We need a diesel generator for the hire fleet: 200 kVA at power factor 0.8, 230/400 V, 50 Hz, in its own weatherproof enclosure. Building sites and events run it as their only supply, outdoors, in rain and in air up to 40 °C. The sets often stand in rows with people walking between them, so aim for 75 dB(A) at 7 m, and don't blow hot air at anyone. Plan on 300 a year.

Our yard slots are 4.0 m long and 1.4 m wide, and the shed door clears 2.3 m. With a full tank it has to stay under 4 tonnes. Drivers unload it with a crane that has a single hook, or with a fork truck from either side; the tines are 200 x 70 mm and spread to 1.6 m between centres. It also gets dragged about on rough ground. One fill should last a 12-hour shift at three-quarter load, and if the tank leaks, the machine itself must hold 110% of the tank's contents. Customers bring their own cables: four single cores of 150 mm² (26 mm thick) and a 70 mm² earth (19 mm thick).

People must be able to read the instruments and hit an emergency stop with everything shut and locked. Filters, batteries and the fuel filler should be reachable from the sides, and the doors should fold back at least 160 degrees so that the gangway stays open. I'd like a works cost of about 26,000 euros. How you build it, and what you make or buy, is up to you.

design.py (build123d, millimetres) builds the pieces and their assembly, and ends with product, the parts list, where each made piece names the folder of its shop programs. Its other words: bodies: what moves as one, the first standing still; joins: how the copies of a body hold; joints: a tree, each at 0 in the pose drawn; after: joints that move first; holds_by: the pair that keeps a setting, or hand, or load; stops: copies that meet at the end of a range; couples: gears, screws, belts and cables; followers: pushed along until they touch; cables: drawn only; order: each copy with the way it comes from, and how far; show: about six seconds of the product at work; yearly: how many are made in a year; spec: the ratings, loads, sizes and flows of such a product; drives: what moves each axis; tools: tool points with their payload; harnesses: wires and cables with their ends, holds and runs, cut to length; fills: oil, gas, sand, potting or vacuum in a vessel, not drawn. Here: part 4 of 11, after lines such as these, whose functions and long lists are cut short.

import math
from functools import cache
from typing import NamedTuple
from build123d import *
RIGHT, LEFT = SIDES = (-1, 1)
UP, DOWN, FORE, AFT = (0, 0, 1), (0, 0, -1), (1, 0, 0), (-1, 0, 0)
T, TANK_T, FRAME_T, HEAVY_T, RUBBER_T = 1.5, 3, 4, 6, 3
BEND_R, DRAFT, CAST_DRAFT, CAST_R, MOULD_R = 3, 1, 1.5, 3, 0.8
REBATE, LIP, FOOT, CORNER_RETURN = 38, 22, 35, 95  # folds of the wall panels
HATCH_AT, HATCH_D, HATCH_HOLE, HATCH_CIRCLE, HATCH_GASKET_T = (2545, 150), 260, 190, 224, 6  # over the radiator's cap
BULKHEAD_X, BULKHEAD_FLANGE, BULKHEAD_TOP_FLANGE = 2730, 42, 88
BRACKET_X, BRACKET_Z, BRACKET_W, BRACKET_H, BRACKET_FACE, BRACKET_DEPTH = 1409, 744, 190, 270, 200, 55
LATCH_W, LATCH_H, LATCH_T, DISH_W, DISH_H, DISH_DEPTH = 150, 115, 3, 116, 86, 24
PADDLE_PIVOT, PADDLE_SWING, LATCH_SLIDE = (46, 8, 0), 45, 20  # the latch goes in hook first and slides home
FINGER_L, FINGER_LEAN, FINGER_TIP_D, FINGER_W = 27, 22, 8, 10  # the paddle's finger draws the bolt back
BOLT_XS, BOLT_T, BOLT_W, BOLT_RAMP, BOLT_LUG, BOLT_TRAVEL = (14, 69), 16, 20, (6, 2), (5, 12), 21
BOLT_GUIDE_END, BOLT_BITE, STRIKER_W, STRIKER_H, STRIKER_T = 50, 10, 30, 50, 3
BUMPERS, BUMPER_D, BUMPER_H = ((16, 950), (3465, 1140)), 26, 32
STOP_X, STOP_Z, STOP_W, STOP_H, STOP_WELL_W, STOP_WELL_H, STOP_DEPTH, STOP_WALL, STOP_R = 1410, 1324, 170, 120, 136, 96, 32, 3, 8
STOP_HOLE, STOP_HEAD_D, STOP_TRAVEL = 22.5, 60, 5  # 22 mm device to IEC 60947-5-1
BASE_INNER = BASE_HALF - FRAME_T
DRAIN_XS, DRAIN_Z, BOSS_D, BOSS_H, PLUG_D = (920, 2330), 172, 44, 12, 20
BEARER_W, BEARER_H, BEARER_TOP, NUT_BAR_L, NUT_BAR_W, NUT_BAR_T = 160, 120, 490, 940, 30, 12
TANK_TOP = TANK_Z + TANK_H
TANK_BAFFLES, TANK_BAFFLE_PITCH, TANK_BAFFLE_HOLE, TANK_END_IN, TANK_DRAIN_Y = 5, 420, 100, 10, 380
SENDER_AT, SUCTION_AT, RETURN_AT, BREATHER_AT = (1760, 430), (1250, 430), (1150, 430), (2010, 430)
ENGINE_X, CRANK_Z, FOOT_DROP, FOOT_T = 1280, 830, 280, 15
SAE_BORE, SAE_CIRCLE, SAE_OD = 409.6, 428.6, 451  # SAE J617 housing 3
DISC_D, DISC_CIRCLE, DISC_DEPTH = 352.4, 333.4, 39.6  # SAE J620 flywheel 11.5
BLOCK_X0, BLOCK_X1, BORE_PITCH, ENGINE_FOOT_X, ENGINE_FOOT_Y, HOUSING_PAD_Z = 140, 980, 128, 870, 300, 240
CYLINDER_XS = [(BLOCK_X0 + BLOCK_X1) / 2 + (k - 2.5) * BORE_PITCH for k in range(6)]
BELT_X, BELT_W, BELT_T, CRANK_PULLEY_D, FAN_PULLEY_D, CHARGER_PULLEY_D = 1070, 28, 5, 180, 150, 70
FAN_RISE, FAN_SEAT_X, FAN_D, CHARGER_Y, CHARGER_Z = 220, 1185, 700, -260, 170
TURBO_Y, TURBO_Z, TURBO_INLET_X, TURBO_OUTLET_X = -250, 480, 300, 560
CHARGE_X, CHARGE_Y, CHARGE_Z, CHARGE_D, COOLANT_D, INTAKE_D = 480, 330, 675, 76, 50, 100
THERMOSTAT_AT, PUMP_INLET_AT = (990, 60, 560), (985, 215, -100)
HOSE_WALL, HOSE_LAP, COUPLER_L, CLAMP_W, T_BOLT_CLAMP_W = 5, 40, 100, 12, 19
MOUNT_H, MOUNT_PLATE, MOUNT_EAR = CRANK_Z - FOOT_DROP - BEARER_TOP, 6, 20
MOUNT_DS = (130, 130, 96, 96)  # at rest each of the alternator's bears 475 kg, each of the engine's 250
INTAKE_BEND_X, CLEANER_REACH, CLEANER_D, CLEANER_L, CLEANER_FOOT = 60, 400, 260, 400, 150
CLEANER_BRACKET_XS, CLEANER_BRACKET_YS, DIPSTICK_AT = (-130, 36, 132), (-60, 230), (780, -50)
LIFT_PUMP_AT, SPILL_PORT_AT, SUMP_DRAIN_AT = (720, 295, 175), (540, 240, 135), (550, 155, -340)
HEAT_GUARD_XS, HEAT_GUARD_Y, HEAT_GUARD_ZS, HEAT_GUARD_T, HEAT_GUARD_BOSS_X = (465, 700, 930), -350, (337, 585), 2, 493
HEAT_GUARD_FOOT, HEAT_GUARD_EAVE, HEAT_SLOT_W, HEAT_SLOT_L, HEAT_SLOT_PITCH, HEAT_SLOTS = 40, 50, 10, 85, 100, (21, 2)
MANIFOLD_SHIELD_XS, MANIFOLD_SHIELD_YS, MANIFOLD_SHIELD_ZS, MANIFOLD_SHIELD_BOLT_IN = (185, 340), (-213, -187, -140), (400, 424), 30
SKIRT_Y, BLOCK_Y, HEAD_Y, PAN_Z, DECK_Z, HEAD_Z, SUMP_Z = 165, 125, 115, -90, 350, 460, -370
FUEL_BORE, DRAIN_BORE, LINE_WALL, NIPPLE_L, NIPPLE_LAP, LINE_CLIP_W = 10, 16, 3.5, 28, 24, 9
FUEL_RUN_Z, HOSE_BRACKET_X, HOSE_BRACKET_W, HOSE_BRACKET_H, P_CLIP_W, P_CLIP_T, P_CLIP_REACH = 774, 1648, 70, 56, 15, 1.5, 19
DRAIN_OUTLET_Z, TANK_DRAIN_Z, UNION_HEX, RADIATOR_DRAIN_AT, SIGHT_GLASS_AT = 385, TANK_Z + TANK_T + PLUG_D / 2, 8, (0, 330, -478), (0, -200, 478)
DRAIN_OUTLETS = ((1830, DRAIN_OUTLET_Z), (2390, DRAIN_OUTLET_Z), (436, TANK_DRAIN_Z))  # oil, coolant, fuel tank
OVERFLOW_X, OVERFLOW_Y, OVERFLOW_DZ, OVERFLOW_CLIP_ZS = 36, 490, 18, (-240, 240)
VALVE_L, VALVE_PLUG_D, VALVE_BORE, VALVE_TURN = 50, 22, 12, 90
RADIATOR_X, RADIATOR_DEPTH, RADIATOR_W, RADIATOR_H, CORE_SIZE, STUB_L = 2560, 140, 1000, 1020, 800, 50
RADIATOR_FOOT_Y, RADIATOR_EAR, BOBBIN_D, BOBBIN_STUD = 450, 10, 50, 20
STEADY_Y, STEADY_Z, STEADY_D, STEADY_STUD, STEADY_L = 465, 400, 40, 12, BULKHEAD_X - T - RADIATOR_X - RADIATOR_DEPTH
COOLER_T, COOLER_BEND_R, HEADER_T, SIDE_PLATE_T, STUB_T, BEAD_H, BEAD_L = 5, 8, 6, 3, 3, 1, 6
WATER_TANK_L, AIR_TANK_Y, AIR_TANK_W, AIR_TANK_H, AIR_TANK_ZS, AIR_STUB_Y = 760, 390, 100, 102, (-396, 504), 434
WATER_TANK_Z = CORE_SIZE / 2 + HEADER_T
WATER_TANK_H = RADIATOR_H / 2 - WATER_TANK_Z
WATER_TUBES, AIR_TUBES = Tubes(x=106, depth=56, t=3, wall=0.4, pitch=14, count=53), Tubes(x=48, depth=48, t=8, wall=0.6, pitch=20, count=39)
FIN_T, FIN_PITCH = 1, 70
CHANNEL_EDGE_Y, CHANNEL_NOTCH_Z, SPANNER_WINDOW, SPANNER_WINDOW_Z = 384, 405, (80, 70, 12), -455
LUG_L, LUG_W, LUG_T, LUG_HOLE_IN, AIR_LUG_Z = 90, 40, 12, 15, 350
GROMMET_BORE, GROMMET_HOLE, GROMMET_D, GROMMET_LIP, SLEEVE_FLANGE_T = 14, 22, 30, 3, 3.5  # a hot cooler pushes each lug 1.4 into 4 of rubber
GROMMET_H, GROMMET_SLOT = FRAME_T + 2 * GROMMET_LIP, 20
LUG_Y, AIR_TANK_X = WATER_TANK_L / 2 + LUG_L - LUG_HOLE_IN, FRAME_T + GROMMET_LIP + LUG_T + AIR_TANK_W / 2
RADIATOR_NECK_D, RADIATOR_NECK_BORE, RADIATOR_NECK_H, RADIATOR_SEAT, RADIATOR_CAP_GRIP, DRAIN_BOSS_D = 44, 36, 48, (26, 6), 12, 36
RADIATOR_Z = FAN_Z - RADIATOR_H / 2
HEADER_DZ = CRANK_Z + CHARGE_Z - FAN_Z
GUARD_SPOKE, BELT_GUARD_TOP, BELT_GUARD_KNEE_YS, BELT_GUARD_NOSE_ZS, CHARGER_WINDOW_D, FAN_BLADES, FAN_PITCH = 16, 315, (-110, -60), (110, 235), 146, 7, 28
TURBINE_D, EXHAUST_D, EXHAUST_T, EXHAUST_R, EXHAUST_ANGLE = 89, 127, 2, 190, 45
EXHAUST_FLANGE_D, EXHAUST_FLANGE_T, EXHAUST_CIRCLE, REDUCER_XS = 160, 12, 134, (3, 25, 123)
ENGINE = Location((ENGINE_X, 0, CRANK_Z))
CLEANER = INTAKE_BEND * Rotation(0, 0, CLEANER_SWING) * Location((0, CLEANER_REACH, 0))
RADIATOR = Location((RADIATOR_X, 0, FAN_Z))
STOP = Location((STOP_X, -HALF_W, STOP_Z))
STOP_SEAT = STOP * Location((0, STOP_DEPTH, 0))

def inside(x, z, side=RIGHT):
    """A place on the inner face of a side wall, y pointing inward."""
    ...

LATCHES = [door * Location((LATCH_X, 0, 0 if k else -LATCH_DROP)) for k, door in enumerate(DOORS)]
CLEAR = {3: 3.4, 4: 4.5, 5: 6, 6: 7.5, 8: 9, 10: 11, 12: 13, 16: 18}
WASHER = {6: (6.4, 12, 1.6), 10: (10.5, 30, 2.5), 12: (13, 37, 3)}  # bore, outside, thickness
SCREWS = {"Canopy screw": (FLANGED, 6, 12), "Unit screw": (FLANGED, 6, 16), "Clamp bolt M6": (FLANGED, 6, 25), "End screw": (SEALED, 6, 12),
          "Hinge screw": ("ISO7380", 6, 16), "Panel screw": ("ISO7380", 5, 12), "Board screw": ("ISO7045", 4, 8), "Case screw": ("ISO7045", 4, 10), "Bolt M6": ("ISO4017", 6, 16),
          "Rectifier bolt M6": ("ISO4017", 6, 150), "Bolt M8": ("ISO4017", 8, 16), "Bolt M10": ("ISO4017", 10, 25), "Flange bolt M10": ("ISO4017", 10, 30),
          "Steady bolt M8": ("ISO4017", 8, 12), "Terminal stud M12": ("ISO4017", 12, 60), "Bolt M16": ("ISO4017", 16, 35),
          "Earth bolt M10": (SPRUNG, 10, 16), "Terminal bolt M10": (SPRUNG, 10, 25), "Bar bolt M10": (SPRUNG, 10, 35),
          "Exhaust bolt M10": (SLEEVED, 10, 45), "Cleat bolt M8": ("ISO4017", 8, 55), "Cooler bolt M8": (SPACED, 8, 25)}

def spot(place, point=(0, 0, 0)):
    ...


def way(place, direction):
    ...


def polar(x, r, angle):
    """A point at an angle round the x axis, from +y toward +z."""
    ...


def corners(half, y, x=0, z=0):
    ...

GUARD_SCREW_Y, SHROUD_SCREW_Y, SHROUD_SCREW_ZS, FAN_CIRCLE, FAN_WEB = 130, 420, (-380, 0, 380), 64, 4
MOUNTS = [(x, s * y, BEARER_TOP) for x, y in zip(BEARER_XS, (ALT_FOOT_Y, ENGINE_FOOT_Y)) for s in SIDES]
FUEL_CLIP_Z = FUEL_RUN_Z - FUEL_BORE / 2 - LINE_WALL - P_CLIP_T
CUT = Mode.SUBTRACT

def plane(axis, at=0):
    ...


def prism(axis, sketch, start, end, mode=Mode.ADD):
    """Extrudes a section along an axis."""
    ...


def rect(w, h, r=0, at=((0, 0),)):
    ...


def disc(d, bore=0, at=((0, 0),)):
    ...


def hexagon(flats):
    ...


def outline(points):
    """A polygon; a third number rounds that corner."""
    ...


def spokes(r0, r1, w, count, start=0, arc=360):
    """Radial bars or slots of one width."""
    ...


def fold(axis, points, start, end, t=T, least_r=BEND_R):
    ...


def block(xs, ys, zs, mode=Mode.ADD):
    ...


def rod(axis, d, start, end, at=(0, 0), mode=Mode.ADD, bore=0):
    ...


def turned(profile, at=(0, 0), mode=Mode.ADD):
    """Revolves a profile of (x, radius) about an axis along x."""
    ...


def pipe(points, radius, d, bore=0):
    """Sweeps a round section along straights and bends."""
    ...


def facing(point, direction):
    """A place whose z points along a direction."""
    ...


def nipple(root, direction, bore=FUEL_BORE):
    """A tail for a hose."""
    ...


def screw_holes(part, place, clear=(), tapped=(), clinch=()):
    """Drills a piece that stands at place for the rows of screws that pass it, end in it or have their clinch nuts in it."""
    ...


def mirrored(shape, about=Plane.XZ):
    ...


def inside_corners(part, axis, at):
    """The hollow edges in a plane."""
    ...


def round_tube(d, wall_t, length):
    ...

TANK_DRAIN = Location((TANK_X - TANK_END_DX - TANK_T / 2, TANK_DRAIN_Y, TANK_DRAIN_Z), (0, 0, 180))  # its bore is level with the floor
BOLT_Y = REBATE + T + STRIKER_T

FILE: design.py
def make_latch_body():
    (x, y, _), guide, play = PADDLE_PIVOT, (BOLT_XS[0] - BOLT_TRAVEL, BOLT_GUIDE_END), 0.1
    with BuildPart() as part:
        prism("Y", rect(LATCH_W, LATCH_H, 6), -LATCH_T, 0)
        prism("Y", rect(DISH_W - LATCH_SLIDE, DISH_H, 8, [(LATCH_SLIDE / 2, 0)]), 0, DISH_DEPTH)
        prism("Y", rect(DISH_W - LATCH_SLIDE - 4, DISH_H - 4, 6, [(LATCH_SLIDE / 2, 0)]), -LATCH_T, DISH_DEPTH - 2, CUT)
        block((guide[0] - LATCH_T, guide[1]), (DISH_DEPTH, BOLT_Y + BOLT_T + LATCH_T), (-BOLT_W / 2 - LATCH_T, BOLT_W / 2 + LATCH_T))
        block(guide, (BOLT_Y - play, BOLT_Y + BOLT_T + play), (-BOLT_W / 2 - play, BOLT_W / 2 + play), CUT)
        block((x - 20, x + 10), (DISH_DEPTH - 2, DISH_DEPTH), (-FINGER_W / 2 - 0.5, FINGER_W / 2 + 0.5), CUT)
        block((x - 20, guide[1]), (DISH_DEPTH, BOLT_Y), (-FINGER_W / 2 - 0.5, FINGER_W / 2 + 0.5), CUT)
        rod("Z", 5, 1 - DISH_H / 2, DISH_H / 2 - 1, (x, y))
        screw_holes(part, LATCHES[0], clear=["latch"])
    return part.part


def make_latch_paddle():
    """Paddle with its lock barrel and its finger, about its pivot."""
    lean = Rotation(0, 0, -FINGER_LEAN)
    with BuildPart() as part:
        rod("Z", 12, 2.4 - DISH_H / 2, DISH_H / 2 - 2.4)
        prism("Y", rect(62, 72, 8, [(-28, 0)]), -8, -3)
        rod("Y", 24, -11, 4, (-40, 0))
        block((-41, -39), (-11, -6), (-6, 6), CUT)
        for section in (rect(FINGER_TIP_D / 2, FINGER_L, at=[(0, FINGER_L / 2)]), disc(FINGER_TIP_D, at=[(0, FINGER_L)])):
            prism("Z", lean * section, -FINGER_W / 2, FINGER_W / 2)
        rod("Z", 5.2, -DISH_H / 2, DISH_H / 2, mode=CUT)
    return part.part


def make_latch_bolt():
    """Sprung out behind the striker. The bevel, 6 longer than the bite, lets the door slam, its lug leaving the finger; the ramp draws the door onto its seal."""
    (tail, tip), (ramp_l, ramp_h) = BOLT_XS, BOLT_RAMP
    finger = PADDLE_PIVOT[0] + FINGER_L * math.sin(math.radians(FINGER_LEAN)) - FINGER_TIP_D / 2
    with BuildPart() as part:
        prism("Z", outline([(tail, 0), (tip - ramp_l, 0), (tip, ramp_h, 0.5), (tip - BOLT_T, BOLT_T), (tail, BOLT_T)]), -BOLT_W / 2, BOLT_W / 2)
        block((finger - BOLT_LUG[0], finger), (-BOLT_LUG[1], 0), (-FINGER_W / 2, FINGER_W / 2))
    return part.part


def make_door_bumper():
    """A magnet inside it holds the door open, but only in a light breeze"""
    with BuildPart() as part:
        rod("Z", BUMPER_D, 0, BUMPER_H)
        fillet(part.edges().sort_by(Axis.Z)[-1], 4)
        rod("Z", 6, -10, 0)
    return part.part


# Emergency stop

def make_stop_well():
    with BuildPart() as part:
        prism("Y", rect(STOP_W, STOP_H, STOP_R - STOP_WALL), -STOP_WALL, 0)
        extrude(-plane("Y") * rect(STOP_WELL_W - 1, STOP_WELL_H - 1, STOP_R), STOP_DEPTH + STOP_WALL, taper=DRAFT)
        fillet(part.edges().group_by(Axis.Y)[-1], 1.5 * STOP_WALL)
        fillet(inside_corners(part, "Y", 0), MOULD_R)
        extrude(-plane("Y", -STOP_WALL) * rect(STOP_WELL_W - 1 - 2 * STOP_WALL, STOP_WELL_H - 1 - 2 * STOP_WALL, STOP_R - STOP_WALL), STOP_DEPTH + STOP_WALL,
                taper=DRAFT, mode=CUT)
        fillet(inside_corners(part, "Y", STOP_DEPTH), STOP_WALL / 2)
        rod("Y", STOP_HOLE, STOP_DEPTH, STOP_DEPTH + STOP_WALL, mode=CUT)
        screw_holes(part, STOP, clear=["stop well"])
    return part.part


def make_stop_body():
    with BuildPart() as part:
        rod("Y", 70, -2, 0)
        rod("Y", 30, -14, -2)
        rod("Y", 22, 0, 20)
        rod("Y", 14.2, -14, STOP_TRAVEL, mode=CUT)
    return part.part


def make_stop_head():
    under = -14 - STOP_TRAVEL
    with BuildPart() as part:
        rod("Y", STOP_HEAD_D, under - 15, under)
        fillet(part.edges().sort_by(Axis.Y)[0], 11)
        rod("Y", 14, under, 0)
    return part.part


STOP_BLOCK, STOP_BLOCK_L = STOP_SEAT * Location((0, STOP_WALL, 0)), 46
STOP_TERMINALS = dict(zip(("11", "12", "21", "22"), corners((8, 12), STOP_BLOCK_L)))


def make_stop_contact_block():
    with BuildPart() as part:
        prism("Y", rect(32, 44, 3), 0, STOP_BLOCK_L)
        rod("Y", 22, 0, 20, mode=CUT)
        prism("Y", rect(4.6, 6, at=[(x, z) for x, _, z in STOP_TERMINALS.values()]), STOP_BLOCK_L - 12, STOP_BLOCK_L, CUT)
    return part.part


# Engine: six cylinders in line, 6.8 litres, bought dressed. Outer shapes only

OIL_FILTER_AT, FUEL_FILTER_ATS, STARTER_AT = (640, -225, 135), ((230, 215, 300), (335, 215, 300)), (BLOCK_X0, -235, -20)
ENGINE_TAPS = ("fuse", "housing", "cleaner bracket", "heat guard", "manifold shield", "belt guard", "hose bracket", "saddle")
STARTER_PLUS, STARTER_MINUS, STARTER_BLADE, CHARGER_PLUS, CHARGER_BLADE = (174, 0, 75), (254, 0, 25), (170, 0, 103), (876, -25, 20), (880, 25, -20)
SOLENOID_D, SOLENOID_Z, STUD_L, TERMINAL_DEPTH = 60, 80, 20, 22


class Sender(NamedTuple):
    """A unit that screws into the engine, with a two-pin Deutsch DT socket in its end."""
    thread: float
    reach: float
    d: float
    length: float
    seat: Location


SENDERS = {"Oil pressure sender": Sender(14, 12, 36, 55, facing((OIL_FILTER_AT[0] - 50, -215, OIL_FILTER_AT[2] + 20), AFT)),
           "Coolant temperature sender": Sender(14, 20, 24, 36, facing((180, HEAD_Y, 405), (0, 1, 0))),
           "Speed pickup": Sender(16, 30, 24, 36, facing(polar(90, 232, 135), polar(0, 1, 135))),
           "Fuel solenoid": Sender(24, 12, 40, 70, facing((540, 260, 228), (0, 1, 0)))}
BLOCK_SENDERS, PUMP_SENDERS = list(SENDERS.values())[:3], [SENDERS["Fuel solenoid"]]


def deutsch_socket(mouth):
    extrude(mouth * rect(11.4, 16.4, 1), -14.5, mode=CUT)
    extrude(mouth.offset(-14.5) * disc(1.6, at=[(s * 2.3, 0) for s in SIDES]), 12)


def make_sender(name):
    thread_d, reach, d, length, _ = SENDERS[name]
    with BuildPart() as part:
        rod("Z", thread_d, -reach, 0)
        prism("Z", hexagon(thread_d + 8), 0, 8)
        rod("Z", d, 8, length)
        chamfer(part.edges().sort_by(Axis.Z)[-1], 1)
        deutsch_socket(Plane.XY.offset(length))
    return part.part


def sender_ports(senders):
    for sender in senders:
        extrude(sender.seat * disc(sender.thread + 12), -12)
        extrude(sender.seat * disc(sender.thread), -sender.reach - 4, mode=CUT)


def stud(at, d, i):
    """A terminal stud on its collar, pointing forward or back."""
    rod("X", 2 * d, at[0] - 5 * i, at[0], at[1:])
    rod("X", d, at[0], at[0] + i * STUD_L, at[1:])


def tapped_terminal(place):
    """A terminal that takes an M10 bolt."""
    extrude(place * disc(20), -TERMINAL_DEPTH)
    extrude(place * disc(10), -TERMINAL_DEPTH, mode=CUT)


def blade(at, i):
    """A 6.3 tab to IEC 61210."""
    prism("X", rect(6.3, 0.8, at=[at[1:]]), at[0], at[0] + 10 * i)

def make_engine_block():
    with BuildPart() as part:
        turned([(0, SAE_BORE / 2), (0, SAE_OD / 2), (100, SAE_OD / 2, 20), (BLOCK_X0, 190), (BLOCK_X0, 0), (108, 0), (108, SAE_BORE / 2)])
        block((30, BLOCK_X0), (-70, 70), (210, HOUSING_PAD_Z))
        prism("X", rect(150, 150, 50, [(STARTER_AT[1] + 10, STARTER_AT[2])]), 110, BLOCK_X0)
        side = [(SKIRT_Y, PAN_Z), (SKIRT_Y, 60), (BLOCK_Y, 150), (BLOCK_Y, DECK_Z)]
        prism("X", outline(side + [(-y, z) for y, z in side[::-1]]), BLOCK_X0, BLOCK_X1)
        prism("Y", rect(14, 140, 4, [(x + BORE_PITCH / 2, -15) for x in CYLINDER_XS[:4]]), -SKIRT_Y - 8, SKIRT_Y + 8)
        prism("Y", disc(44, at=[(x, 270) for x in CYLINDER_XS]), -BLOCK_Y - 5, -BLOCK_Y)
        prism("Z", rect(BLOCK_X1 - BLOCK_X0 - 40, 2 * HEAD_Y, 15, [((BLOCK_X0 + BLOCK_X1) / 2, 0)]), DECK_Z, HEAD_Z)
        prism("Y", outline([(160, PAN_Z), (180, SUMP_Z, 30), (680, SUMP_Z, 30), (760, -200, 30), (950, -200, 30), (965, PAN_Z)]), -140, 140)
        prism("X", outline([(-150, PAN_Z, 30), (260, PAN_Z, 10), (260, 270, 60), (0, 320, 60), (-150, 120, 60)]), BLOCK_X1, BLOCK_X1 + 40)
        rod("X", 100, BLOCK_X1, BELT_X - 22, (0, FAN_RISE))
        rod("X", 30, BLOCK_X1, BELT_X + 50, (0, FAN_RISE))
        for s in SIDES:
            foot = [(SKIRT_Y, 0), (SKIRT_Y, -80), (235, -FOOT_DROP), (350, -FOOT_DROP), (350, FOOT_T - FOOT_DROP), (262, FOOT_T - FOOT_DROP), (190, 0)]
            prism("X", outline([(s * y, z) for y, z in foot]), ENGINE_FOOT_X - 50, ENGINE_FOOT_X + 50)
        x, y, z = THERMOSTAT_AT
        block((x - 35, x + 20), (y - 30, y + 30), (DECK_Z + 30, HEAD_Z - 5))
        rod("Z", 72, DECK_Z + 40, z, (x, y))
        rod("Z", COOLANT_D, z, z + STUB_L, (x, y), bore=COOLANT_D - 6)
        x, y, z = PUMP_INLET_AT
        rod("Z", 76, z, 40, (x, y))
        rod("Z", COOLANT_D, z - STUB_L, z, (x, y), bore=COOLANT_D - 6)
        x, y, z = OIL_FILTER_AT
        block((x - 50, x + 50), (y - 50, -BLOCK_Y), (z, z + 40))
        block((FUEL_FILTER_ATS[0][0] - 50, FUEL_FILTER_ATS[1][0] + 50), (BLOCK_Y, 265), (FUEL_FILTER_ATS[0][2], FUEL_FILTER_ATS[0][2] + 22))
        x, y, z = SUMP_DRAIN_AT
        rod("Y", 36, 140, y, (x, z))
        rod("Y", PLUG_D, y - 30, y, (x, z), CUT)
        for x in (BLOCK_X0 + 10, BLOCK_X1 - 20):  # lifting eyes
            prism("X", outline([(-90, DECK_Z + 30), (-20, DECK_Z + 30), (-20, 580, 30), (-90, 580, 30)]), x, x + 10)
            rod("X", 36, x, x + 10, (-55, 545), CUT)
        rod("X", 90.1, 100, BLOCK_X1 + 40, mode=CUT)
        sender_ports(BLOCK_SENDERS)
        screw_holes(part, ENGINE, clear=["mount top"], tapped=ENGINE_TAPS)
    return part.part


def pulley_rim(d):
    """The profile of a flanged pulley; the grooves for the belt's ribs are left out"""
    a, b, r = BELT_X - BELT_W / 2 - 0.5, BELT_X + BELT_W / 2 + 0.5, d / 2
    return [(a - 3, r + 4), (a, r + 4), (a, r), (b, r), (b, r + 4), (b + 3, r + 4)]


def make_crankshaft():
    """With flywheel, ring gear, damper and pulley."""
    rim, face = pulley_rim(CRANK_PULLEY_D), DISC_DEPTH - 4
    with BuildPart() as part:
        turned([(60, 0), (60, 100), (DISC_DEPTH, 100), (DISC_DEPTH, DISC_D / 2), (face, DISC_D / 2), (face, 192), (84, 192), (84, 201), (100, 201), (100, 45),
                (1024, 45), (1024, 120), (1048, 120), (1048, 60), (rim[0][0], 60), *rim, (rim[-1][0], 0)])
        screw_holes(part, ENGINE, tapped=["flywheel"])
    return part.part


def make_fan_pulley():
    rim = pulley_rim(FAN_PULLEY_D)
    with BuildPart() as part:
        turned([(BELT_X + 50, 0), (BELT_X + 50, 15.05), (rim[0][0], 15.05), *rim, (rim[-1][0], 45), (FAN_SEAT_X, 45), (FAN_SEAT_X, 20),
                (FAN_SEAT_X + FAN_WEB, 20), (FAN_SEAT_X + FAN_WEB, 0)])
        screw_holes(part, ENGINE * Location((0, 0, FAN_RISE)), tapped=["fan"])
    return part.part


def make_charging_alternator():
    """It shifts along its slotted bracket by CHARGER_TRAVEL to tension or slacken the belt; drawn in one with its bracket"""
    with BuildPart() as part:
        turned([(880, 0), (880, 60, 10), (920, 60), (920, 70), (1040, 70, 15), (1040, 25), (1050, 25), (1050, 8.5), (BELT_X + 10, 8.5), (BELT_X + 10, 0)])
        prism("X", spokes(64, 72, 6, 24), 985, 1020, CUT)
        block((925, 975), (50, -BLOCK_Y - CHARGER_Y), (-15, 35))
        stud(CHARGER_PLUS, 6, -1)
        blade(CHARGER_BLADE, -1)
    return part.part


def make_charger_pulley():
    rim = pulley_rim(CHARGER_PULLEY_D)
    with BuildPart() as part:
        turned([(BELT_X + 10, 0), (BELT_X + 10, 8.55), (rim[0][0], 8.55), *rim, (rim[-1][0], 0)])
    return part.part


def belt_loop(grow):
    """The taut line round the three pulleys."""
    wheels = [(Vector(0, 0), CRANK_PULLEY_D / 2 + grow), (Vector(0, FAN_RISE), FAN_PULLEY_D / 2 + grow), (Vector(CHARGER_Y, CHARGER_Z), CHARGER_PULLEY_D / 2 + grow)]
    spans = list(zip(wheels, wheels[1:] + wheels[:1]))
    normals = [(b - a).normalized().rotate(Axis.Z, -math.degrees(math.acos((r - s) / (b - a).length))) for (a, r), (b, s) in spans]
    with BuildSketch() as sketch:
        with BuildLine():
            for k, ((a, r), (b, s)) in enumerate(spans):
                ThreePointArc(a + normals[k - 1] * r, a + (normals[k - 1] + normals[k]).normalized() * r, a + normals[k] * r)
                Line(a + normals[k] * r, b + normals[k] * s)
        make_face()
    return sketch.sketch


def make_fan_belt():
    with BuildPart() as part:
        prism("X", belt_loop(BELT_T), -BELT_W / 2, BELT_W / 2)
        prism("X", belt_loop(0), -BELT_W / 2, BELT_W / 2, CUT)
    return part.part


def make_rocker_cover():
    with BuildPart() as part:
        prism("Z", rect(6 * BORE_PITCH, 190, 30), 0, 90)
        fillet(part.edges().group_by(Axis.Z)[-1], 22)
        rod("Z", 56, 90, 112, (2 * BORE_PITCH, 0))
        prism("Z", disc(18, at=[((k - 2.5) * BORE_PITCH, 0) for k in range(6)]), 90, 98)
    return part.part


def make_exhaust_manifold():
    """With the turbine's housing and outlet flange."""
    turbo = (TURBO_Y, TURBO_Z)
    with BuildPart() as part:
        turned([(CYLINDER_XS[0] - 40, 0), (CYLINDER_XS[0] - 40, 31, 12), (CYLINDER_XS[-1] + 40, 31, 12), (CYLINDER_XS[-1] + 40, 0)], (-170, 385))
        prism("Y", rect(48, 44, 12, [(x, 388) for x in CYLINDER_XS]), -170, -HEAD_Y)
        prism("Y", rect(90, 60, 12, [(x, 388) for x in CYLINDER_XS]), -HEAD_Y - 12, -HEAD_Y)
        prism("X", outline([(-190, 370), (-152, 400), (-205, 470), (-250, 430)]), 468, 518)
        turned([(460, 0), (460, 82, 22), (526, 82, 22), (526, 50), (TURBO_OUTLET_X - 16, 50), (TURBO_OUTLET_X - 16, EXHAUST_FLANGE_D / 2),
                (TURBO_OUTLET_X, EXHAUST_FLANGE_D / 2), (TURBO_OUTLET_X, 0)], turbo)
        rod("Z", 22, TURBO_Z + 70, HEAT_GUARD_ZS[1] - HEAT_GUARD_T, (HEAT_GUARD_BOSS_X, TURBO_Y))
        rod("X", TURBINE_D - 2 * EXHAUST_T, 520, TURBO_OUTLET_X, turbo, CUT)
        screw_holes(part, ENGINE, tapped=["turbine", "heat guard top"])
    return part.part


def charge_mouth(side):
    """The beaded end of a charge-air stub."""
    rod("X", CHARGE_D + 2 * BEAD_H, CHARGE_X - BEAD_L, CHARGE_X - BEAD_L / 3, (side * CHARGE_Y, CHARGE_Z))
    rod("X", CHARGE_D - 8, CHARGE_X - HOSE_LAP, CHARGE_X, (side * CHARGE_Y, CHARGE_Z), CUT)


def make_turbo_compressor():
    x = TURBO_INLET_X + STUB_L
    with BuildPart() as part:
        turned([(x, 0), (x, INTAKE_D / 2 - 4), (TURBO_INLET_X, INTAKE_D / 2 - 4), (TURBO_INLET_X, INTAKE_D / 2), (x - 5, INTAKE_D / 2), (x - 5, 86, 20), (430, 86, 20),
                (430, 35), (460, 35), (460, 0)], (TURBO_Y, TURBO_Z))
        pipe([(390, TURBO_Y - 35, TURBO_Z + 20), (390, -CHARGE_Y, CHARGE_Z), (CHARGE_X, -CHARGE_Y, CHARGE_Z)], 45, CHARGE_D)
        charge_mouth(RIGHT)
        pipe([(445, TURBO_Y, TURBO_Z - 30), (445, TURBO_Y, 250), (445, -160, 175), (445, -BLOCK_Y, 175)], 35, 20)  # oil drain and feed of the bearing
        pipe([(445, TURBO_Y, TURBO_Z + 30), (445, TURBO_Y, 550), (445, -150, 550), (445, -150, 442), (445, -HEAD_Y, 442)], 16, 8)
    return part.part


def make_intake_manifold():
    with BuildPart() as part:
        prism("X", outline([(HEAD_Y, 365), (205, 365, 20), (205, 450, 5), (HEAD_Y, 450)]), CYLINDER_XS[0] - 40, CYLINDER_XS[-1] + 40)
        pipe([(390, 158, 440), (390, 158, 520), (390, CHARGE_Y, CHARGE_Z), (CHARGE_X, CHARGE_Y, CHARGE_Z)], 45, CHARGE_D)
        charge_mouth(LEFT)
    return part.part


def make_injection_pump():
    """In-line pump with its governor, lift pump and the six injector pipes."""
    outlets = [620 + 36 * k for k in range(6)]
    with BuildPart() as part:
        prism("X", outline([(BLOCK_Y, 155), (255, 155, 15), (255, 275, 10), (BLOCK_Y, 275)]), 590, 840)
        prism("X", rect(110, 140, 25, [(205, 205)]), 490, 590)
        rod("X", 80, 840, BLOCK_X1, (200, 200))
        x, y, z = LIFT_PUMP_AT
        rod("Y", 50, 255, y + 20, (x, z + 25))
        rod("Z", 22, z + 40, z + 95, (x, y))  # hand primer
        nipple(LIFT_PUMP_AT, DOWN)
        nipple(SPILL_PORT_AT, DOWN)
        head = FUEL_FILTER_ATS[1][0] + 50, FUEL_FILTER_ATS[1][2] + 11  # pipes to the filters and back
        pipe([(x, y, z + 25), (450, y, z + 25), (450, 250, head[1]), (head[0], 250, head[1])], 20, 8)
        pipe([(604, 205, 270), (604, 205, head[1]), (head[0], 205, head[1])], 20, 8)
        prism("Z", disc(18, at=[(x, 230) for x in outlets]), 275, 300)
        for x, to in zip(outlets, CYLINDER_XS):
            pipe([(x, 230, 300), (x, 230, 338), (to, 145, 338), (to, BLOCK_Y, 338)], 12, 6)
        sender_ports(PUMP_SENDERS)
    return part.part


def make_starter_motor():
    with BuildPart() as part:
        turned([(0, 0), (0, 45), (50, 45), (60, 57), (250, 57, 10), (250, 0)])
        prism("X", rect(SOLENOID_D, SOLENOID_Z + SOLENOID_D, 25, [(0, SOLENOID_Z / 2)]), 5, 30)
        tapped_terminal(facing(STARTER_MINUS, FORE))
    return part.part


def make_starter_solenoid():
    with BuildPart() as part:
        rod("X", SOLENOID_D, 30, STARTER_BLADE[0], (0, SOLENOID_Z))
        add(make_starter_motor(), mode=CUT)
        stud(STARTER_PLUS, 10, 1)
        blade(STARTER_BLADE, 1)
    return part.part


def make_spin_on_filter():
    with BuildPart() as part:
        rod("Z", 93, -165, 0)
        fillet(part.edges().sort_by(Axis.Z)[0], 14)
    return part.part


def make_dipstick():
    with BuildPart() as part:
        pipe([(0, 0, 0), (0, 60, 0), (0, 160, 100), (0, 160, 330)], 50, 12)
        rod("X", 36, -3, 3, (160, 344), bore=24)
    return part.part


def make_crankcase_breather():
    """From the rocker cover down the left side, through an oil trap."""
    with BuildPart() as part:
        pipe([(0, 95, 500), (0, 300, 500), (0, 300, 60)], 50, 24, 18)
        rod("Z", 60, 340, 440, (0, 300), bore=18)
    return part.part


def make_heat_guard():
    """Keeps hands from the turbine, its outlet and the manifold."""
    (x0, x1, x2), y, (z0, z1), t = HEAT_GUARD_XS, HEAT_GUARD_Y, HEAT_GUARD_ZS, HEAT_GUARD_T
    slots = [((x0 + x2) / 2 + p.position.X, (z0 + z1) / 2 + p.position.Y) for p in GridLocations(2 * HEAT_SLOT_W, HEAT_SLOT_PITCH, *HEAT_SLOTS)]
    with BuildPart() as part:
        fold("X", [(-BLOCK_Y, z0 - HEAT_GUARD_FOOT), (-BLOCK_Y, z0), (y + t, z0), (y + t, z1 - BEND_R - t)], x0, x2, t)
        fold("X", [(TURBO_Y + HEAT_GUARD_EAVE, z1), (y, z1), (y, z1 - LIP)], x0, x1, t)
        screw_holes(part, ENGINE, clear=["heat guard", "heat guard top"])
        prism("Y", rect(HEAT_SLOT_W, HEAT_SLOT_L, 4, slots), y, y + t, CUT)
    return part.part


def make_manifold_shield():
    """Keeps the manifold's heat from the intake hose, and hands from its rear end."""
    (outer, eave, inner), (knee, top), z = MANIFOLD_SHIELD_YS, MANIFOLD_SHIELD_ZS, HEAT_GUARD_ZS[0]
    with BuildPart() as part:
        fold("X", [(-BLOCK_Y, z - HEAT_GUARD_FOOT), (-BLOCK_Y, z), (outer, z), (outer, knee), (eave, top), (inner, top)], *MANIFOLD_SHIELD_XS, HEAT_GUARD_T)
        screw_holes(part, ENGINE, clear=["manifold shield"])
    return part.part


def vibration_mount(k):
    """Captive: a stop inside it limits bump and rebound in transport."""
    d = MOUNT_DS[k]
    with BuildPart() as part:
        prism("Z", rect(d + 4, d + 2 * MOUNT_EAR + 34, 25), 0, MOUNT_PLATE)
        with Locations((0, 0, MOUNT_PLATE)):
            Cone(d / 2, d / 2 - 10, MOUNT_H - 2 * MOUNT_PLATE, align=(Align.CENTER, Align.CENTER, Align.MIN))
        rod("Z", d - 6, MOUNT_H - MOUNT_PLATE, MOUNT_H)
        screw_holes(part, Location(MOUNTS[k]), clear=["mount base"], tapped=["mount top"])
    return part.part


def make_alternator_mount():
    return vibration_mount(0)


def make_vibration_mount():
    return vibration_mount(2)


def make_air_cleaner():
    y = CLEANER_L / 2
    with BuildPart() as part:
        rod("Y", CLEANER_D, -y, y)
        fillet(part.edges().filter_by(GeomType.CIRCLE), 18)
        rod("Y", CLEANER_D + 12, y - 75, y - 60)
        block((-65, 10), (-150, 80), (-CLEANER_FOOT, -100))
        rod("Y", INTAKE_D, -y - STUB_L, -y, bore=INTAKE_D - 6)
        rod("Z", 120, 100, CLEANER_D / 2 + 50, (0, 40), bore=114)
        screw_holes(part, CLEANER, tapped=["cleaner"])
    return part.part


def make_cleaner_bracket():
    rise, (shelf, web, foot) = TURBO_Z - CLEANER_FOOT - HEAVY_T - HOUSING_PAD_Z, CLEANER_BRACKET_XS
    with BuildPart() as part:
        fold("Y", [(shelf, rise), (web, rise), (web, 0), (foot, 0)], *CLEANER_BRACKET_YS, HEAVY_T)
        screw_holes(part, ENGINE * Location((0, 0, HOUSING_PAD_Z)), clear=["cleaner bracket", "cleaner"])
    return part.part


# Hoses, each from its bend's corner

HOSE_GAP = STUB_L - HOSE_LAP
HOSE_END_X = RADIATOR_X - ENGINE_X - HOSE_GAP


def elbow_hose(bore, first, second, radius):
    with BuildPart() as part:
        pipe([first, (0, 0, 0), second], radius, bore + 2 * HOSE_WALL, bore)
    return part.part


def make_intake_hose():
    return elbow_hose(INTAKE_D, way(CLEANER, (0, CLEANER_REACH - CLEANER_L / 2 - HOSE_GAP, 0)), (TURBO_INLET_X + HOSE_LAP - INTAKE_BEND_X, 0, 0), 120)


def make_top_hose():
    return elbow_hose(COOLANT_D, (0, 0, THERMOSTAT_AT[2] + HOSE_GAP - CHARGE_Z), (HOSE_END_X - THERMOSTAT_AT[0], 0, 0), 60)


def make_bottom_hose():
    return elbow_hose(COOLANT_D, (0, 0, PUMP_INLET_AT[2] - HOSE_GAP - FAN_RISE + HEADER_DZ), (HOSE_END_X - PUMP_INLET_AT[0], 0, 0), 75)


def make_charge_air_coupler():
    return round_tube(CHARGE_D + 2 * HOSE_WALL, HOSE_WALL, COUPLER_L)


CHARGE_PIPE_X = CHARGE_X + COUPLER_L - 2 * HOSE_LAP + STUB_L
COUPLER_XS = (CHARGE_X - HOSE_LAP, HOSE_END_X - COUPLER_L)
CHARGE_PIPE_T, CHARGE_PIPE_L, CHARGE_PIPE_R, CHARGE_PIPE_ANGLE = 3, COUPLER_XS[1] - HOSE_GAP - CHARGE_PIPE_X, 300, 22
COUPLERS = list(zip(COUPLER_XS, (CHARGE_Y, AIR_STUB_Y)))
CHARGE_PIPES = [ENGINE * Location((CHARGE_PIPE_X, s * CHARGE_Y, CHARGE_Z), (90 - 90 * s, 0, 0)) for s in SIDES]


def charge_pipe_path():
    crank = AIR_STUB_Y - CHARGE_Y
    run_x = crank / math.tan(math.radians(CHARGE_PIPE_ANGLE))
    return [(0, 0, 0), ((CHARGE_PIPE_L - run_x) / 2, 0, 0), ((CHARGE_PIPE_L + run_x) / 2, crank, 0), (CHARGE_PIPE_L, crank, 0)]


def make_charge_air_pipe():
    """Cranked outward to the cooler's tank."""
    with BuildPart() as part:
        pipe(charge_pipe_path(), CHARGE_PIPE_R, CHARGE_D, CHARGE_D - 2 * CHARGE_PIPE_T)
    return part.part


def hose_clamp(bore, wall_t=HOSE_WALL, w=CLAMP_W):
    r = bore / 2 + wall_t
    with BuildPart() as part:
        rod("Z", 2 * r + 1.6, -w / 2, w / 2, bore=2 * r)
        block((-w, w), (r + 0.2, r + w - 2), (-w / 2, w / 2))
    return part.part


# Fuel, drain and overflow lines

def on_bracket(side):
    return inside(BRACKET_X, BRACKET_Z, side) * Location((0, BRACKET_DEPTH, 0))


PREFILTER_IN, PREFILTER_OUT = (40, 58, FUEL_RUN_Z - BRACKET_Z), (0, 100, FUEL_RUN_Z - BRACKET_Z)
RADIATOR_NECK = RADIATOR * Location((OVERFLOW_X, HATCH_AT[1], RADIATOR_H / 2))
OVERFLOW_AT = (0, RADIATOR_NECK_D / 2 - 1, OVERFLOW_DZ)
DRAIN_VALVES = [ENGINE * Location(SUMP_DRAIN_AT, (0, 0, 90)),
                *(boss * Location((BOSS_H, 0, 0)) for boss in (RADIATOR * Location(RADIATOR_DRAIN_AT, (0, 0, 180)), TANK_DRAIN))]
DRAIN_UNIONS = [facing((x, BASE_INNER, z), (0, 1, 0)) for x, z in DRAIN_OUTLETS]


class HoseLine(NamedTuple):
    """A hose between two tails, each given by its copy and the place of its root; a hose that ends open has one."""
    bore: float
    tails: list
    corners: list
    radius: float = 50


def hose_lines():
    suction, spill = ((f"Dip tube-{k + 1}", facing((*at, TANK_TOP + 2 * BOSS_H), UP)) for k, at in enumerate((SUCTION_AT, RETURN_AT)))
    inlet, outlet = (("Fuel prefilter-1", on_bracket(LEFT) * facing(at, out)) for at, out in ((PREFILTER_IN, FORE), (PREFILTER_OUT, (0, 1, 0))))
    lift, leak = (("Injection pump-1", ENGINE * facing(at, DOWN)) for at in (LIFT_PUMP_AT, SPILL_PORT_AT))
    oil, coolant, sludge = ([(f"Drain valve-{k + 1}", DRAIN_VALVES[k] * facing((VALVE_L, 0, 0), FORE)),
                             (f"Drain union-{k + 1}", DRAIN_UNIONS[k] * facing((0, 0, -UNION_HEX), DOWN))] for k in range(3))
    _, (coolant_x, _), (sludge_x, _) = DRAIN_OUTLETS
    neck, down_x = RADIATOR_NECK * facing(OVERFLOW_AT, (0, 1, 0)), RADIATOR_X - P_CLIP_T - LINE_WALL - FUEL_BORE / 2
    a, b, c, d, e, f, g, z = *(tail[1].position for tail in (inlet, outlet, lift, leak, oil[0], coolant[0])), neck.position, FUEL_RUN_Z
    return {"Suction hose": HoseLine(FUEL_BORE, [suction, inlet], [(*SUCTION_AT, 520), (SUCTION_AT[0], a.Y, 660), (SUCTION_AT[0], a.Y, z)]),
            "Feed hose": HoseLine(FUEL_BORE, [outlet, lift], [(b.X, c.Y, z), (c.X, c.Y, z)]),
            "Return hose": HoseLine(FUEL_BORE, [leak, spill], [(d.X, d.Y, z), (ENGINE_X + 60, d.Y, z), (*RETURN_AT, 580)]),
            "Oil drain hose": HoseLine(DRAIN_BORE, oil, [(e.X, 300, e.Z), (e.X, 400, DRAIN_OUTLET_Z)], 70),
            "Coolant drain hose": HoseLine(DRAIN_BORE, coolant, [(coolant_x, f.Y, f.Z), (coolant_x, f.Y, DRAIN_OUTLET_Z)], 70),
            "Tank drain hose": HoseLine(DRAIN_BORE, sludge, [(sludge_x, TANK_DRAIN_Y, TANK_DRAIN_Z)], 70),
            "Overflow hose": HoseLine(FUEL_BORE, [("Radiator neck-1", neck)],
                                      [(g.X, CORE_SIZE / 2, g.Z), (down_x, OVERFLOW_Y, g.Z), (down_x, OVERFLOW_Y, BEARER_TOP - BEARER_H / 2)])}


HOSE_LINES = hose_lines()


def line_hose(name):
    """As it lies in the set."""
    bore, tails, between, radius = HOSE_LINES[name]
    first, *last = (spot(place, (0, 0, NIPPLE_L - NIPPLE_LAP)) for _, place in tails)
    with BuildPart() as part:
        pipe([first, *between, *last], radius, bore + 2 * LINE_WALL, bore)
    return part.part


def line_clips(bore):
    return placed(hose_clamp(bore, LINE_WALL, LINE_CLIP_W),
                  [place * Location((0, 0, NIPPLE_L - NIPPLE_LAP / 2)) for run in HOSE_LINES.values() if run.bore == bore for _, place in run.tails])


def p_clip(d):
    """A lined band round a hose or loom along x, from its screw."""
    centre = (-P_CLIP_REACH, d / 2 + P_CLIP_T)
    with BuildPart() as part:
        rod("X", d + 2 * P_CLIP_T, -P_CLIP_W / 2, P_CLIP_W / 2, centre)
        prism("Z", outline([(-P_CLIP_W / 2, -P_CLIP_REACH), (P_CLIP_W / 2, -P_CLIP_REACH), (P_CLIP_W / 2, 8, 5), (-P_CLIP_W / 2, 8, 5)]), 0, 2 * P_CLIP_T)
        rod("X", d, -P_CLIP_W, P_CLIP_W, centre, CUT)
        rod("Z", WASHER[6][0], 0, 2 * P_CLIP_T, mode=CUT)
    return part.part


HOSE_BRACKET = Location((HOSE_BRACKET_X, SKIRT_Y, FUEL_CLIP_Z - HEAVY_T))


def make_hose_bracket():
    with BuildPart() as part:
        fold("X", [(0, HOSE_BRACKET_H), (0, 0), (LIFT_PUMP_AT[1] + P_CLIP_REACH + 12 - SKIRT_Y, 0)], -HOSE_BRACKET_W / 2, HOSE_BRACKET_W / 2, HEAVY_T)
        screw_holes(part, HOSE_BRACKET, clear=["hose bracket"], tapped=["fuel clips"])
    return part.part


def make_drain_valve():
    """A quarter-turn cock, with a post that stops its lever both ways."""
    middle = VALVE_L / 2
    with BuildPart() as part:
        rod("X", PLUG_D, -BOSS_H, 0)
        prism("X", hexagon(27), 0, VALVE_L)
        rod("X", DRAIN_BORE, VALVE_L, VALVE_L + NIPPLE_L)
        rod("Z", 36, -16, 18, (middle, 0))
        block((middle + 5, middle + 11), (5, 11), (18, 23))
        rod("X", VALVE_BORE, -BOSS_H, VALVE_L + NIPPLE_L, mode=CUT)
        rod("Z", VALVE_PLUG_D + 0.06, -12, 12, (middle, 0), CUT)
        rod("Z", 8.06, 0, 18, (middle, 0), CUT)
    return part.part


def make_valve_lever():
    """With its plug, shut."""
    with BuildPart() as part:
        rod("Z", VALVE_PLUG_D, -11.97, 11.97)
        rod("Y", VALVE_BORE, -VALVE_PLUG_D, VALVE_PLUG_D, mode=CUT)
        rod("Z", 8, 11, 22)
        prism("Z", outline([(-5, 12), (-5, -60, 4), (5, -60, 4), (5, 12)]), 19, 22)
    return part.part


def make_drain_union():
    with BuildPart() as part:
        rod("Z", DRAIN_BORE, -UNION_HEX - NIPPLE_L, 0)
        prism("Z", hexagon(27), -UNION_HEX, 0)
        rod("Z", PLUG_D, 0, 26)
        rod("Z", VALVE_BORE, -UNION_HEX - NIPPLE_L, 26, mode=CUT)
    return part.part


def union_nut(h, depth):
    with BuildPart() as part:
        prism("Z", hexagon(27), 0, h)
        rod("Z", PLUG_D, 0, depth, mode=CUT)
    return part.part


# Cooling pack: the fan blows through the charge-air cooler, then through the radiator. Two channels carry both

# A tank lies along its x and stands on its header plate, z = 0. The water tanks' +y and the air tanks' -y face the engine
WATER_TANKS = {i: RADIATOR * Plane((RADIATOR_DEPTH / 2, 0, i * WATER_TANK_Z), (0, i, 0), (0, 0, i)).location for i in SIDES}
AIR_TANKS = {s: RADIATOR * Plane((AIR_TANK_X, s * AIR_TANK_Y, sum(AIR_TANK_ZS) / 2), (0, 0, s), (0, s, 0)).location for s in SIDES}
AIR_TANK_L = AIR_TANK_ZS[1] - AIR_TANK_ZS[0]
WATER_STUBS = {i: RADIATOR * facing((0, at[1], i * HEADER_DZ), AFT) for i, at in zip(SIDES, (PUMP_INLET_AT, THERMOSTAT_AT))}
AIR_STUBS = {s: RADIATOR * facing((AIR_TANK_X - AIR_TANK_W / 2, s * AIR_STUB_Y, HEADER_DZ), AFT) for s in SIDES}
AIR_STUB_L = STUB_L + AIR_TANK_X - AIR_TANK_W / 2
DRAIN_BOSS = RADIATOR * facing(RADIATOR_DRAIN_AT, AFT)
SIGHT_BOSS = RADIATOR * facing(SIGHT_GLASS_AT, AFT)
COOLER_LUGS = ([RADIATOR * Plane((RADIATOR_DEPTH - FRAME_T - GROMMET_LIP, i * s * LUG_Y, i * HEADER_DZ), (0, i * s, 0), AFT).location for i in SIDES for s in SIDES]
               + [RADIATOR * Plane((FRAME_T + GROMMET_LIP, s * LUG_Y, i * AIR_LUG_Z), (0, 0, i), FORE).location for s in SIDES for i in SIDES])


def cooler_core(axis, tubes, length, width, header):
    """Flat tubes along the axis, brazed between two header plates, with fins and two side plates."""
    ats, half = [(tubes.x, p.position.X) for p in GridLocations(tubes.pitch, 0, tubes.count, 1)], length / 2
    fins = [p.position.X for p in GridLocations(FIN_PITCH, 0, int(length / FIN_PITCH), 1)]
    with BuildPart() as part:
        prism(axis, rect(tubes.depth, tubes.t, at=ats), -half, half)
        prism(axis, rect(tubes.depth, SIDE_PLATE_T, at=[(tubes.x, s * (width - SIDE_PLATE_T) / 2) for s in SIDES]), -half, half)
        extrude(Sketch([plane(axis, at) * rect(tubes.depth, width, at=[(tubes.x, 0)]) for at in fins]), FIN_T / 2, both=True)
        for s in SIDES:
            prism(axis, header, s * (half - HEADER_T), s * half)
        prism(axis, rect(tubes.depth - 2 * tubes.wall, tubes.t - 2 * tubes.wall, at=ats), -half, half, CUT)
    return part.part


def make_radiator_core():
    return cooler_core("Z", WATER_TUBES, 2 * WATER_TANK_Z, WATER_TANK_L, rect(RADIATOR_DEPTH, WATER_TANK_L, at=[(RADIATOR_DEPTH / 2, 0)]))


def make_charge_cooler_core():
    return cooler_core("Y", AIR_TUBES, 2 * AIR_TANK_Y, -2 * AIR_TANK_ZS[0], rect(AIR_TANK_W, AIR_TANK_L, at=[(AIR_TANK_X, sum(AIR_TANK_ZS) / 2)]))


def cooler_tank(w, h, length, place, ports):
    """A folded trough. Each port is the place of a stub, neck or boss, and its bore."""
    with BuildPart() as part:
        fold("X", [(w / 2, 0), (w / 2, h), (-w / 2, h), (-w / 2, 0)], -length / 2, length / 2, COOLER_T, COOLER_BEND_R)
        for port, bore in ports:
            extrude(place.inverse() * port * disc(bore), -COOLER_T, mode=CUT)
    return part.part


def water_tank(level, *ports):
    return cooler_tank(RADIATOR_DEPTH, WATER_TANK_H, WATER_TANK_L, WATER_TANKS[level], [(WATER_STUBS[level], COOLANT_D - 2 * STUB_T), *ports])


def make_radiator_top_tank():
    return water_tank(1, (RADIATOR_NECK, RADIATOR_SEAT[0]), (SIGHT_BOSS, PLUG_D + 2))


def make_radiator_bottom_tank():
    return water_tank(-1, (DRAIN_BOSS, PLUG_D + 2))


def air_tank(side):
    return cooler_tank(AIR_TANK_W, AIR_TANK_H, AIR_TANK_L, AIR_TANKS[side], [(AIR_STUBS[side], CHARGE_D - 2 * STUB_T)])


def make_cooler_inlet_tank():
    return air_tank(RIGHT)


def make_cooler_outlet_tank():
    return air_tank(LEFT)


def cooler_tank_end(w, h):
    y, z = w / 2 - COOLER_T, h - COOLER_T
    with BuildPart() as part:
        prism("X", outline([(y, 0), (y, z, COOLER_BEND_R), (-y, z, COOLER_BEND_R), (-y, 0)]), -COOLER_T / 2, COOLER_T / 2)
    return part.part


def tank_ends(tanks, length):
    return [tank * Location((s * (length - COOLER_T) / 2, 0, 0)) for tank in tanks.values() for s in SIDES]


def make_radiator_tank_end():
    return cooler_tank_end(RADIATOR_DEPTH, WATER_TANK_H)


def make_cooler_tank_end():
    return cooler_tank_end(AIR_TANK_W, AIR_TANK_H)


def stub_outside(d, length):
    r = d / 2
    return [(r - BEAD_H / 2, length), (r + BEAD_H, length - BEAD_L / 3), (r + BEAD_H, length - BEAD_L * 2 / 3), (r, length - BEAD_L), (r, 0)]


def hose_stub(d, length):
    with BuildPart() as part:
        revolve(Plane.XZ * outline([*stub_outside(d, length), (d / 2 - STUB_T, 0), (d / 2 - STUB_T, length)]), Axis.Z)
    return part.part


def make_coolant_stub():
    return hose_stub(COOLANT_D, STUB_L)


def make_charge_air_stub():
    return hose_stub(CHARGE_D, AIR_STUB_L)


def make_charge_pipe_end():
    return hose_stub(CHARGE_D, STUB_L)


def make_radiator_drain_boss():
    with BuildPart() as part:
        rod("Z", DRAIN_BOSS_D, 0, BOSS_H)
        chamfer(part.edges().sort_by(Axis.Z)[-1], 1)
        rod("Z", PLUG_D, 0, BOSS_H, mode=CUT)
    return part.part


def make_sight_glass():
    """Shows the coolant's level from the right engine door."""
    with BuildPart() as part:
        rod("Z", PLUG_D, -BOSS_H, 0)
        prism("Z", hexagon(27), 0, UNION_HEX)
        rod("Z", DRAIN_BORE, UNION_HEX - 2, UNION_HEX, mode=CUT)
    return part.part


def make_cooler_lug():
    with BuildPart() as part:
        block((LUG_HOLE_IN - LUG_L, LUG_HOLE_IN), (-LUG_W / 2, LUG_W / 2), (0, LUG_T))
        rod("Z", SCREWS["Bolt M8"][1], 0, LUG_T, mode=CUT)
    return part.part


def make_cooler_grommet():
    """Lets the aluminium cooler grow in its steel channels, in height and in width."""
    with BuildPart() as part:
        rod("Z", GROMMET_D, -GROMMET_H, 0, bore=GROMMET_BORE)
        rod("Z", 2 * GROMMET_D, GROMMET_LIP - GROMMET_H, -GROMMET_LIP, mode=CUT, bore=GROMMET_HOLE)
    return part.part


def make_radiator_neck():
    """The cap's valve shuts on the seat at its foot; what lifts the valve leaves by the overflow."""
    bore, seat_z = RADIATOR_SEAT
    with BuildPart() as part:
        rod("Z", RADIATOR_NECK_D, 0, RADIATOR_NECK_H, bore=bore)
        nipple(OVERFLOW_AT, (0, 1, 0))
        rod("Z", RADIATOR_NECK_BORE, seat_z, RADIATOR_NECK_H, mode=CUT)
    return part.part


def make_radiator_cap():
    seat = RADIATOR_SEAT[1] - RADIATOR_NECK_H
    with BuildPart() as part:
        rod("Z", RADIATOR_NECK_D + 12, -RADIATOR_CAP_GRIP, 6)
        fillet(part.edges().sort_by(Axis.Z)[-1], 3)
        prism("Z", rect(RADIATOR_NECK_D + 36, 18, 8), -2, 2)
        rod("Z", RADIATOR_NECK_D, -RADIATOR_CAP_GRIP, 0, mode=CUT)
        rod("Z", 18, seat, 0)
        rod("Z", RADIATOR_NECK_BORE - 4, seat, seat + 3)
    return part.part

@cache
def cooler_channel():
    y, z, edge = RADIATOR_W / 2, RADIATOR_H / 2, CHANNEL_EDGE_Y
    with BuildPart() as part:
        fold("Z", [(RADIATOR_DEPTH, edge), (RADIATOR_DEPTH, y), (0, y), (0, edge)], -z, z, FRAME_T)
        block((0, 3 * FRAME_T), (edge, y), (CHANNEL_NOTCH_Z, z), CUT)
        prism("Y", rect(*SPANNER_WINDOW, [(RADIATOR_DEPTH / 2, SPANNER_WINDOW_Z)]), y - FRAME_T, y, CUT)
        rod("X", CLEAR[8], RADIATOR_DEPTH - FRAME_T, RADIATOR_DEPTH, (STEADY_Y, STEADY_Z), CUT)
        for x, z in ((0, AIR_LUG_Z), (RADIATOR_DEPTH - FRAME_T, HEADER_DZ)):
            prism("X", disc(GROMMET_HOLE, at=[(LUG_Y, i * z) for i in SIDES]), x, x + FRAME_T, CUT)
            prism("X", rect(2 * (LUG_Y - edge), GROMMET_SLOT, at=[(edge, i * z) for i in SIDES]), x, x + FRAME_T, CUT)  # the grommets are pushed in from the edge
        screw_holes(part, RADIATOR, tapped=["shroud"])
    return part.part


def make_cooler_channel_left():
    with BuildPart() as part:
        add(cooler_channel())
        screw_holes(part, RADIATOR, tapped=["overflow clips"])
    return part.part


def make_cooler_channel_right():
    return mirrored(cooler_channel())


def make_cooler_foot():
    """Closes the foot of a channel, and stands on a bobbin."""
    x, y, edge = RADIATOR_DEPTH / 2 - FRAME_T, RADIATOR_W / 2 - FRAME_T - RADIATOR_FOOT_Y, CORE_SIZE / 2 - RADIATOR_FOOT_Y
    with BuildPart() as part:
        prism("Z", outline([(x, edge), (x, y, FRAME_T), (-x, y, FRAME_T), (-x, edge)]), 0, RADIATOR_EAR)
        rod("Z", CLEAR[10], 0, RADIATOR_EAR, mode=CUT)
    return part.part


def bobbin(d, h, thread_d, thread_l):
    """Rubber, bonded between a stud and a socket."""
    with BuildPart() as part:
        rod("Z", d, 0, h)
        rod("Z", thread_d, -thread_l, 0)
        rod("Z", thread_d, h - thread_l, h, mode=CUT)
    return part.part


def make_radiator_bobbin():
    return bobbin(BOBBIN_D, RADIATOR_Z - BEARER_TOP, 10, BOBBIN_STUD)


def make_radiator_steady():
    """Ties the head of the cooling pack to the bulkhead, so that it stays on its seal and can't rock into the fan."""
    return bobbin(STEADY_D, STEADY_L, 8, STEADY_STUD)


def make_radiator_seal():
    with BuildPart() as part:
        prism("X", rect(CORE_SIZE + 80, CORE_SIZE + 80), RADIATOR_X + RADIATOR_DEPTH + T - BULKHEAD_X, 0)
        prism("X", rect(CORE_SIZE + 4, CORE_SIZE + 4), -RADIATOR_DEPTH, 0, CUT)
    return part.part


def make_cooling_fan():
    """Pushes the air through the radiator."""
    with BuildPart() as part:
        turned([(0, 20.1), (0, 90), (-24, 90), (-24, 105), (28, 105), (28, 90), (FAN_WEB, 90), (FAN_WEB, 20.1)])
        blade = outline([(92, -38), (FAN_D / 2 - 4, -58, 18), (FAN_D / 2 - 4, 58, 18), (92, 38)])
        for k in range(FAN_BLADES):
            extrude(Rotation(k * 360 / FAN_BLADES, 0, 0) * Rotation(0, FAN_PITCH, 0) * (Plane.YZ * blade), 2, both=True)
        screw_holes(part, ENGINE * Location((FAN_SEAT_X, 0, FAN_RISE)), clear=["fan"])
    return part.part
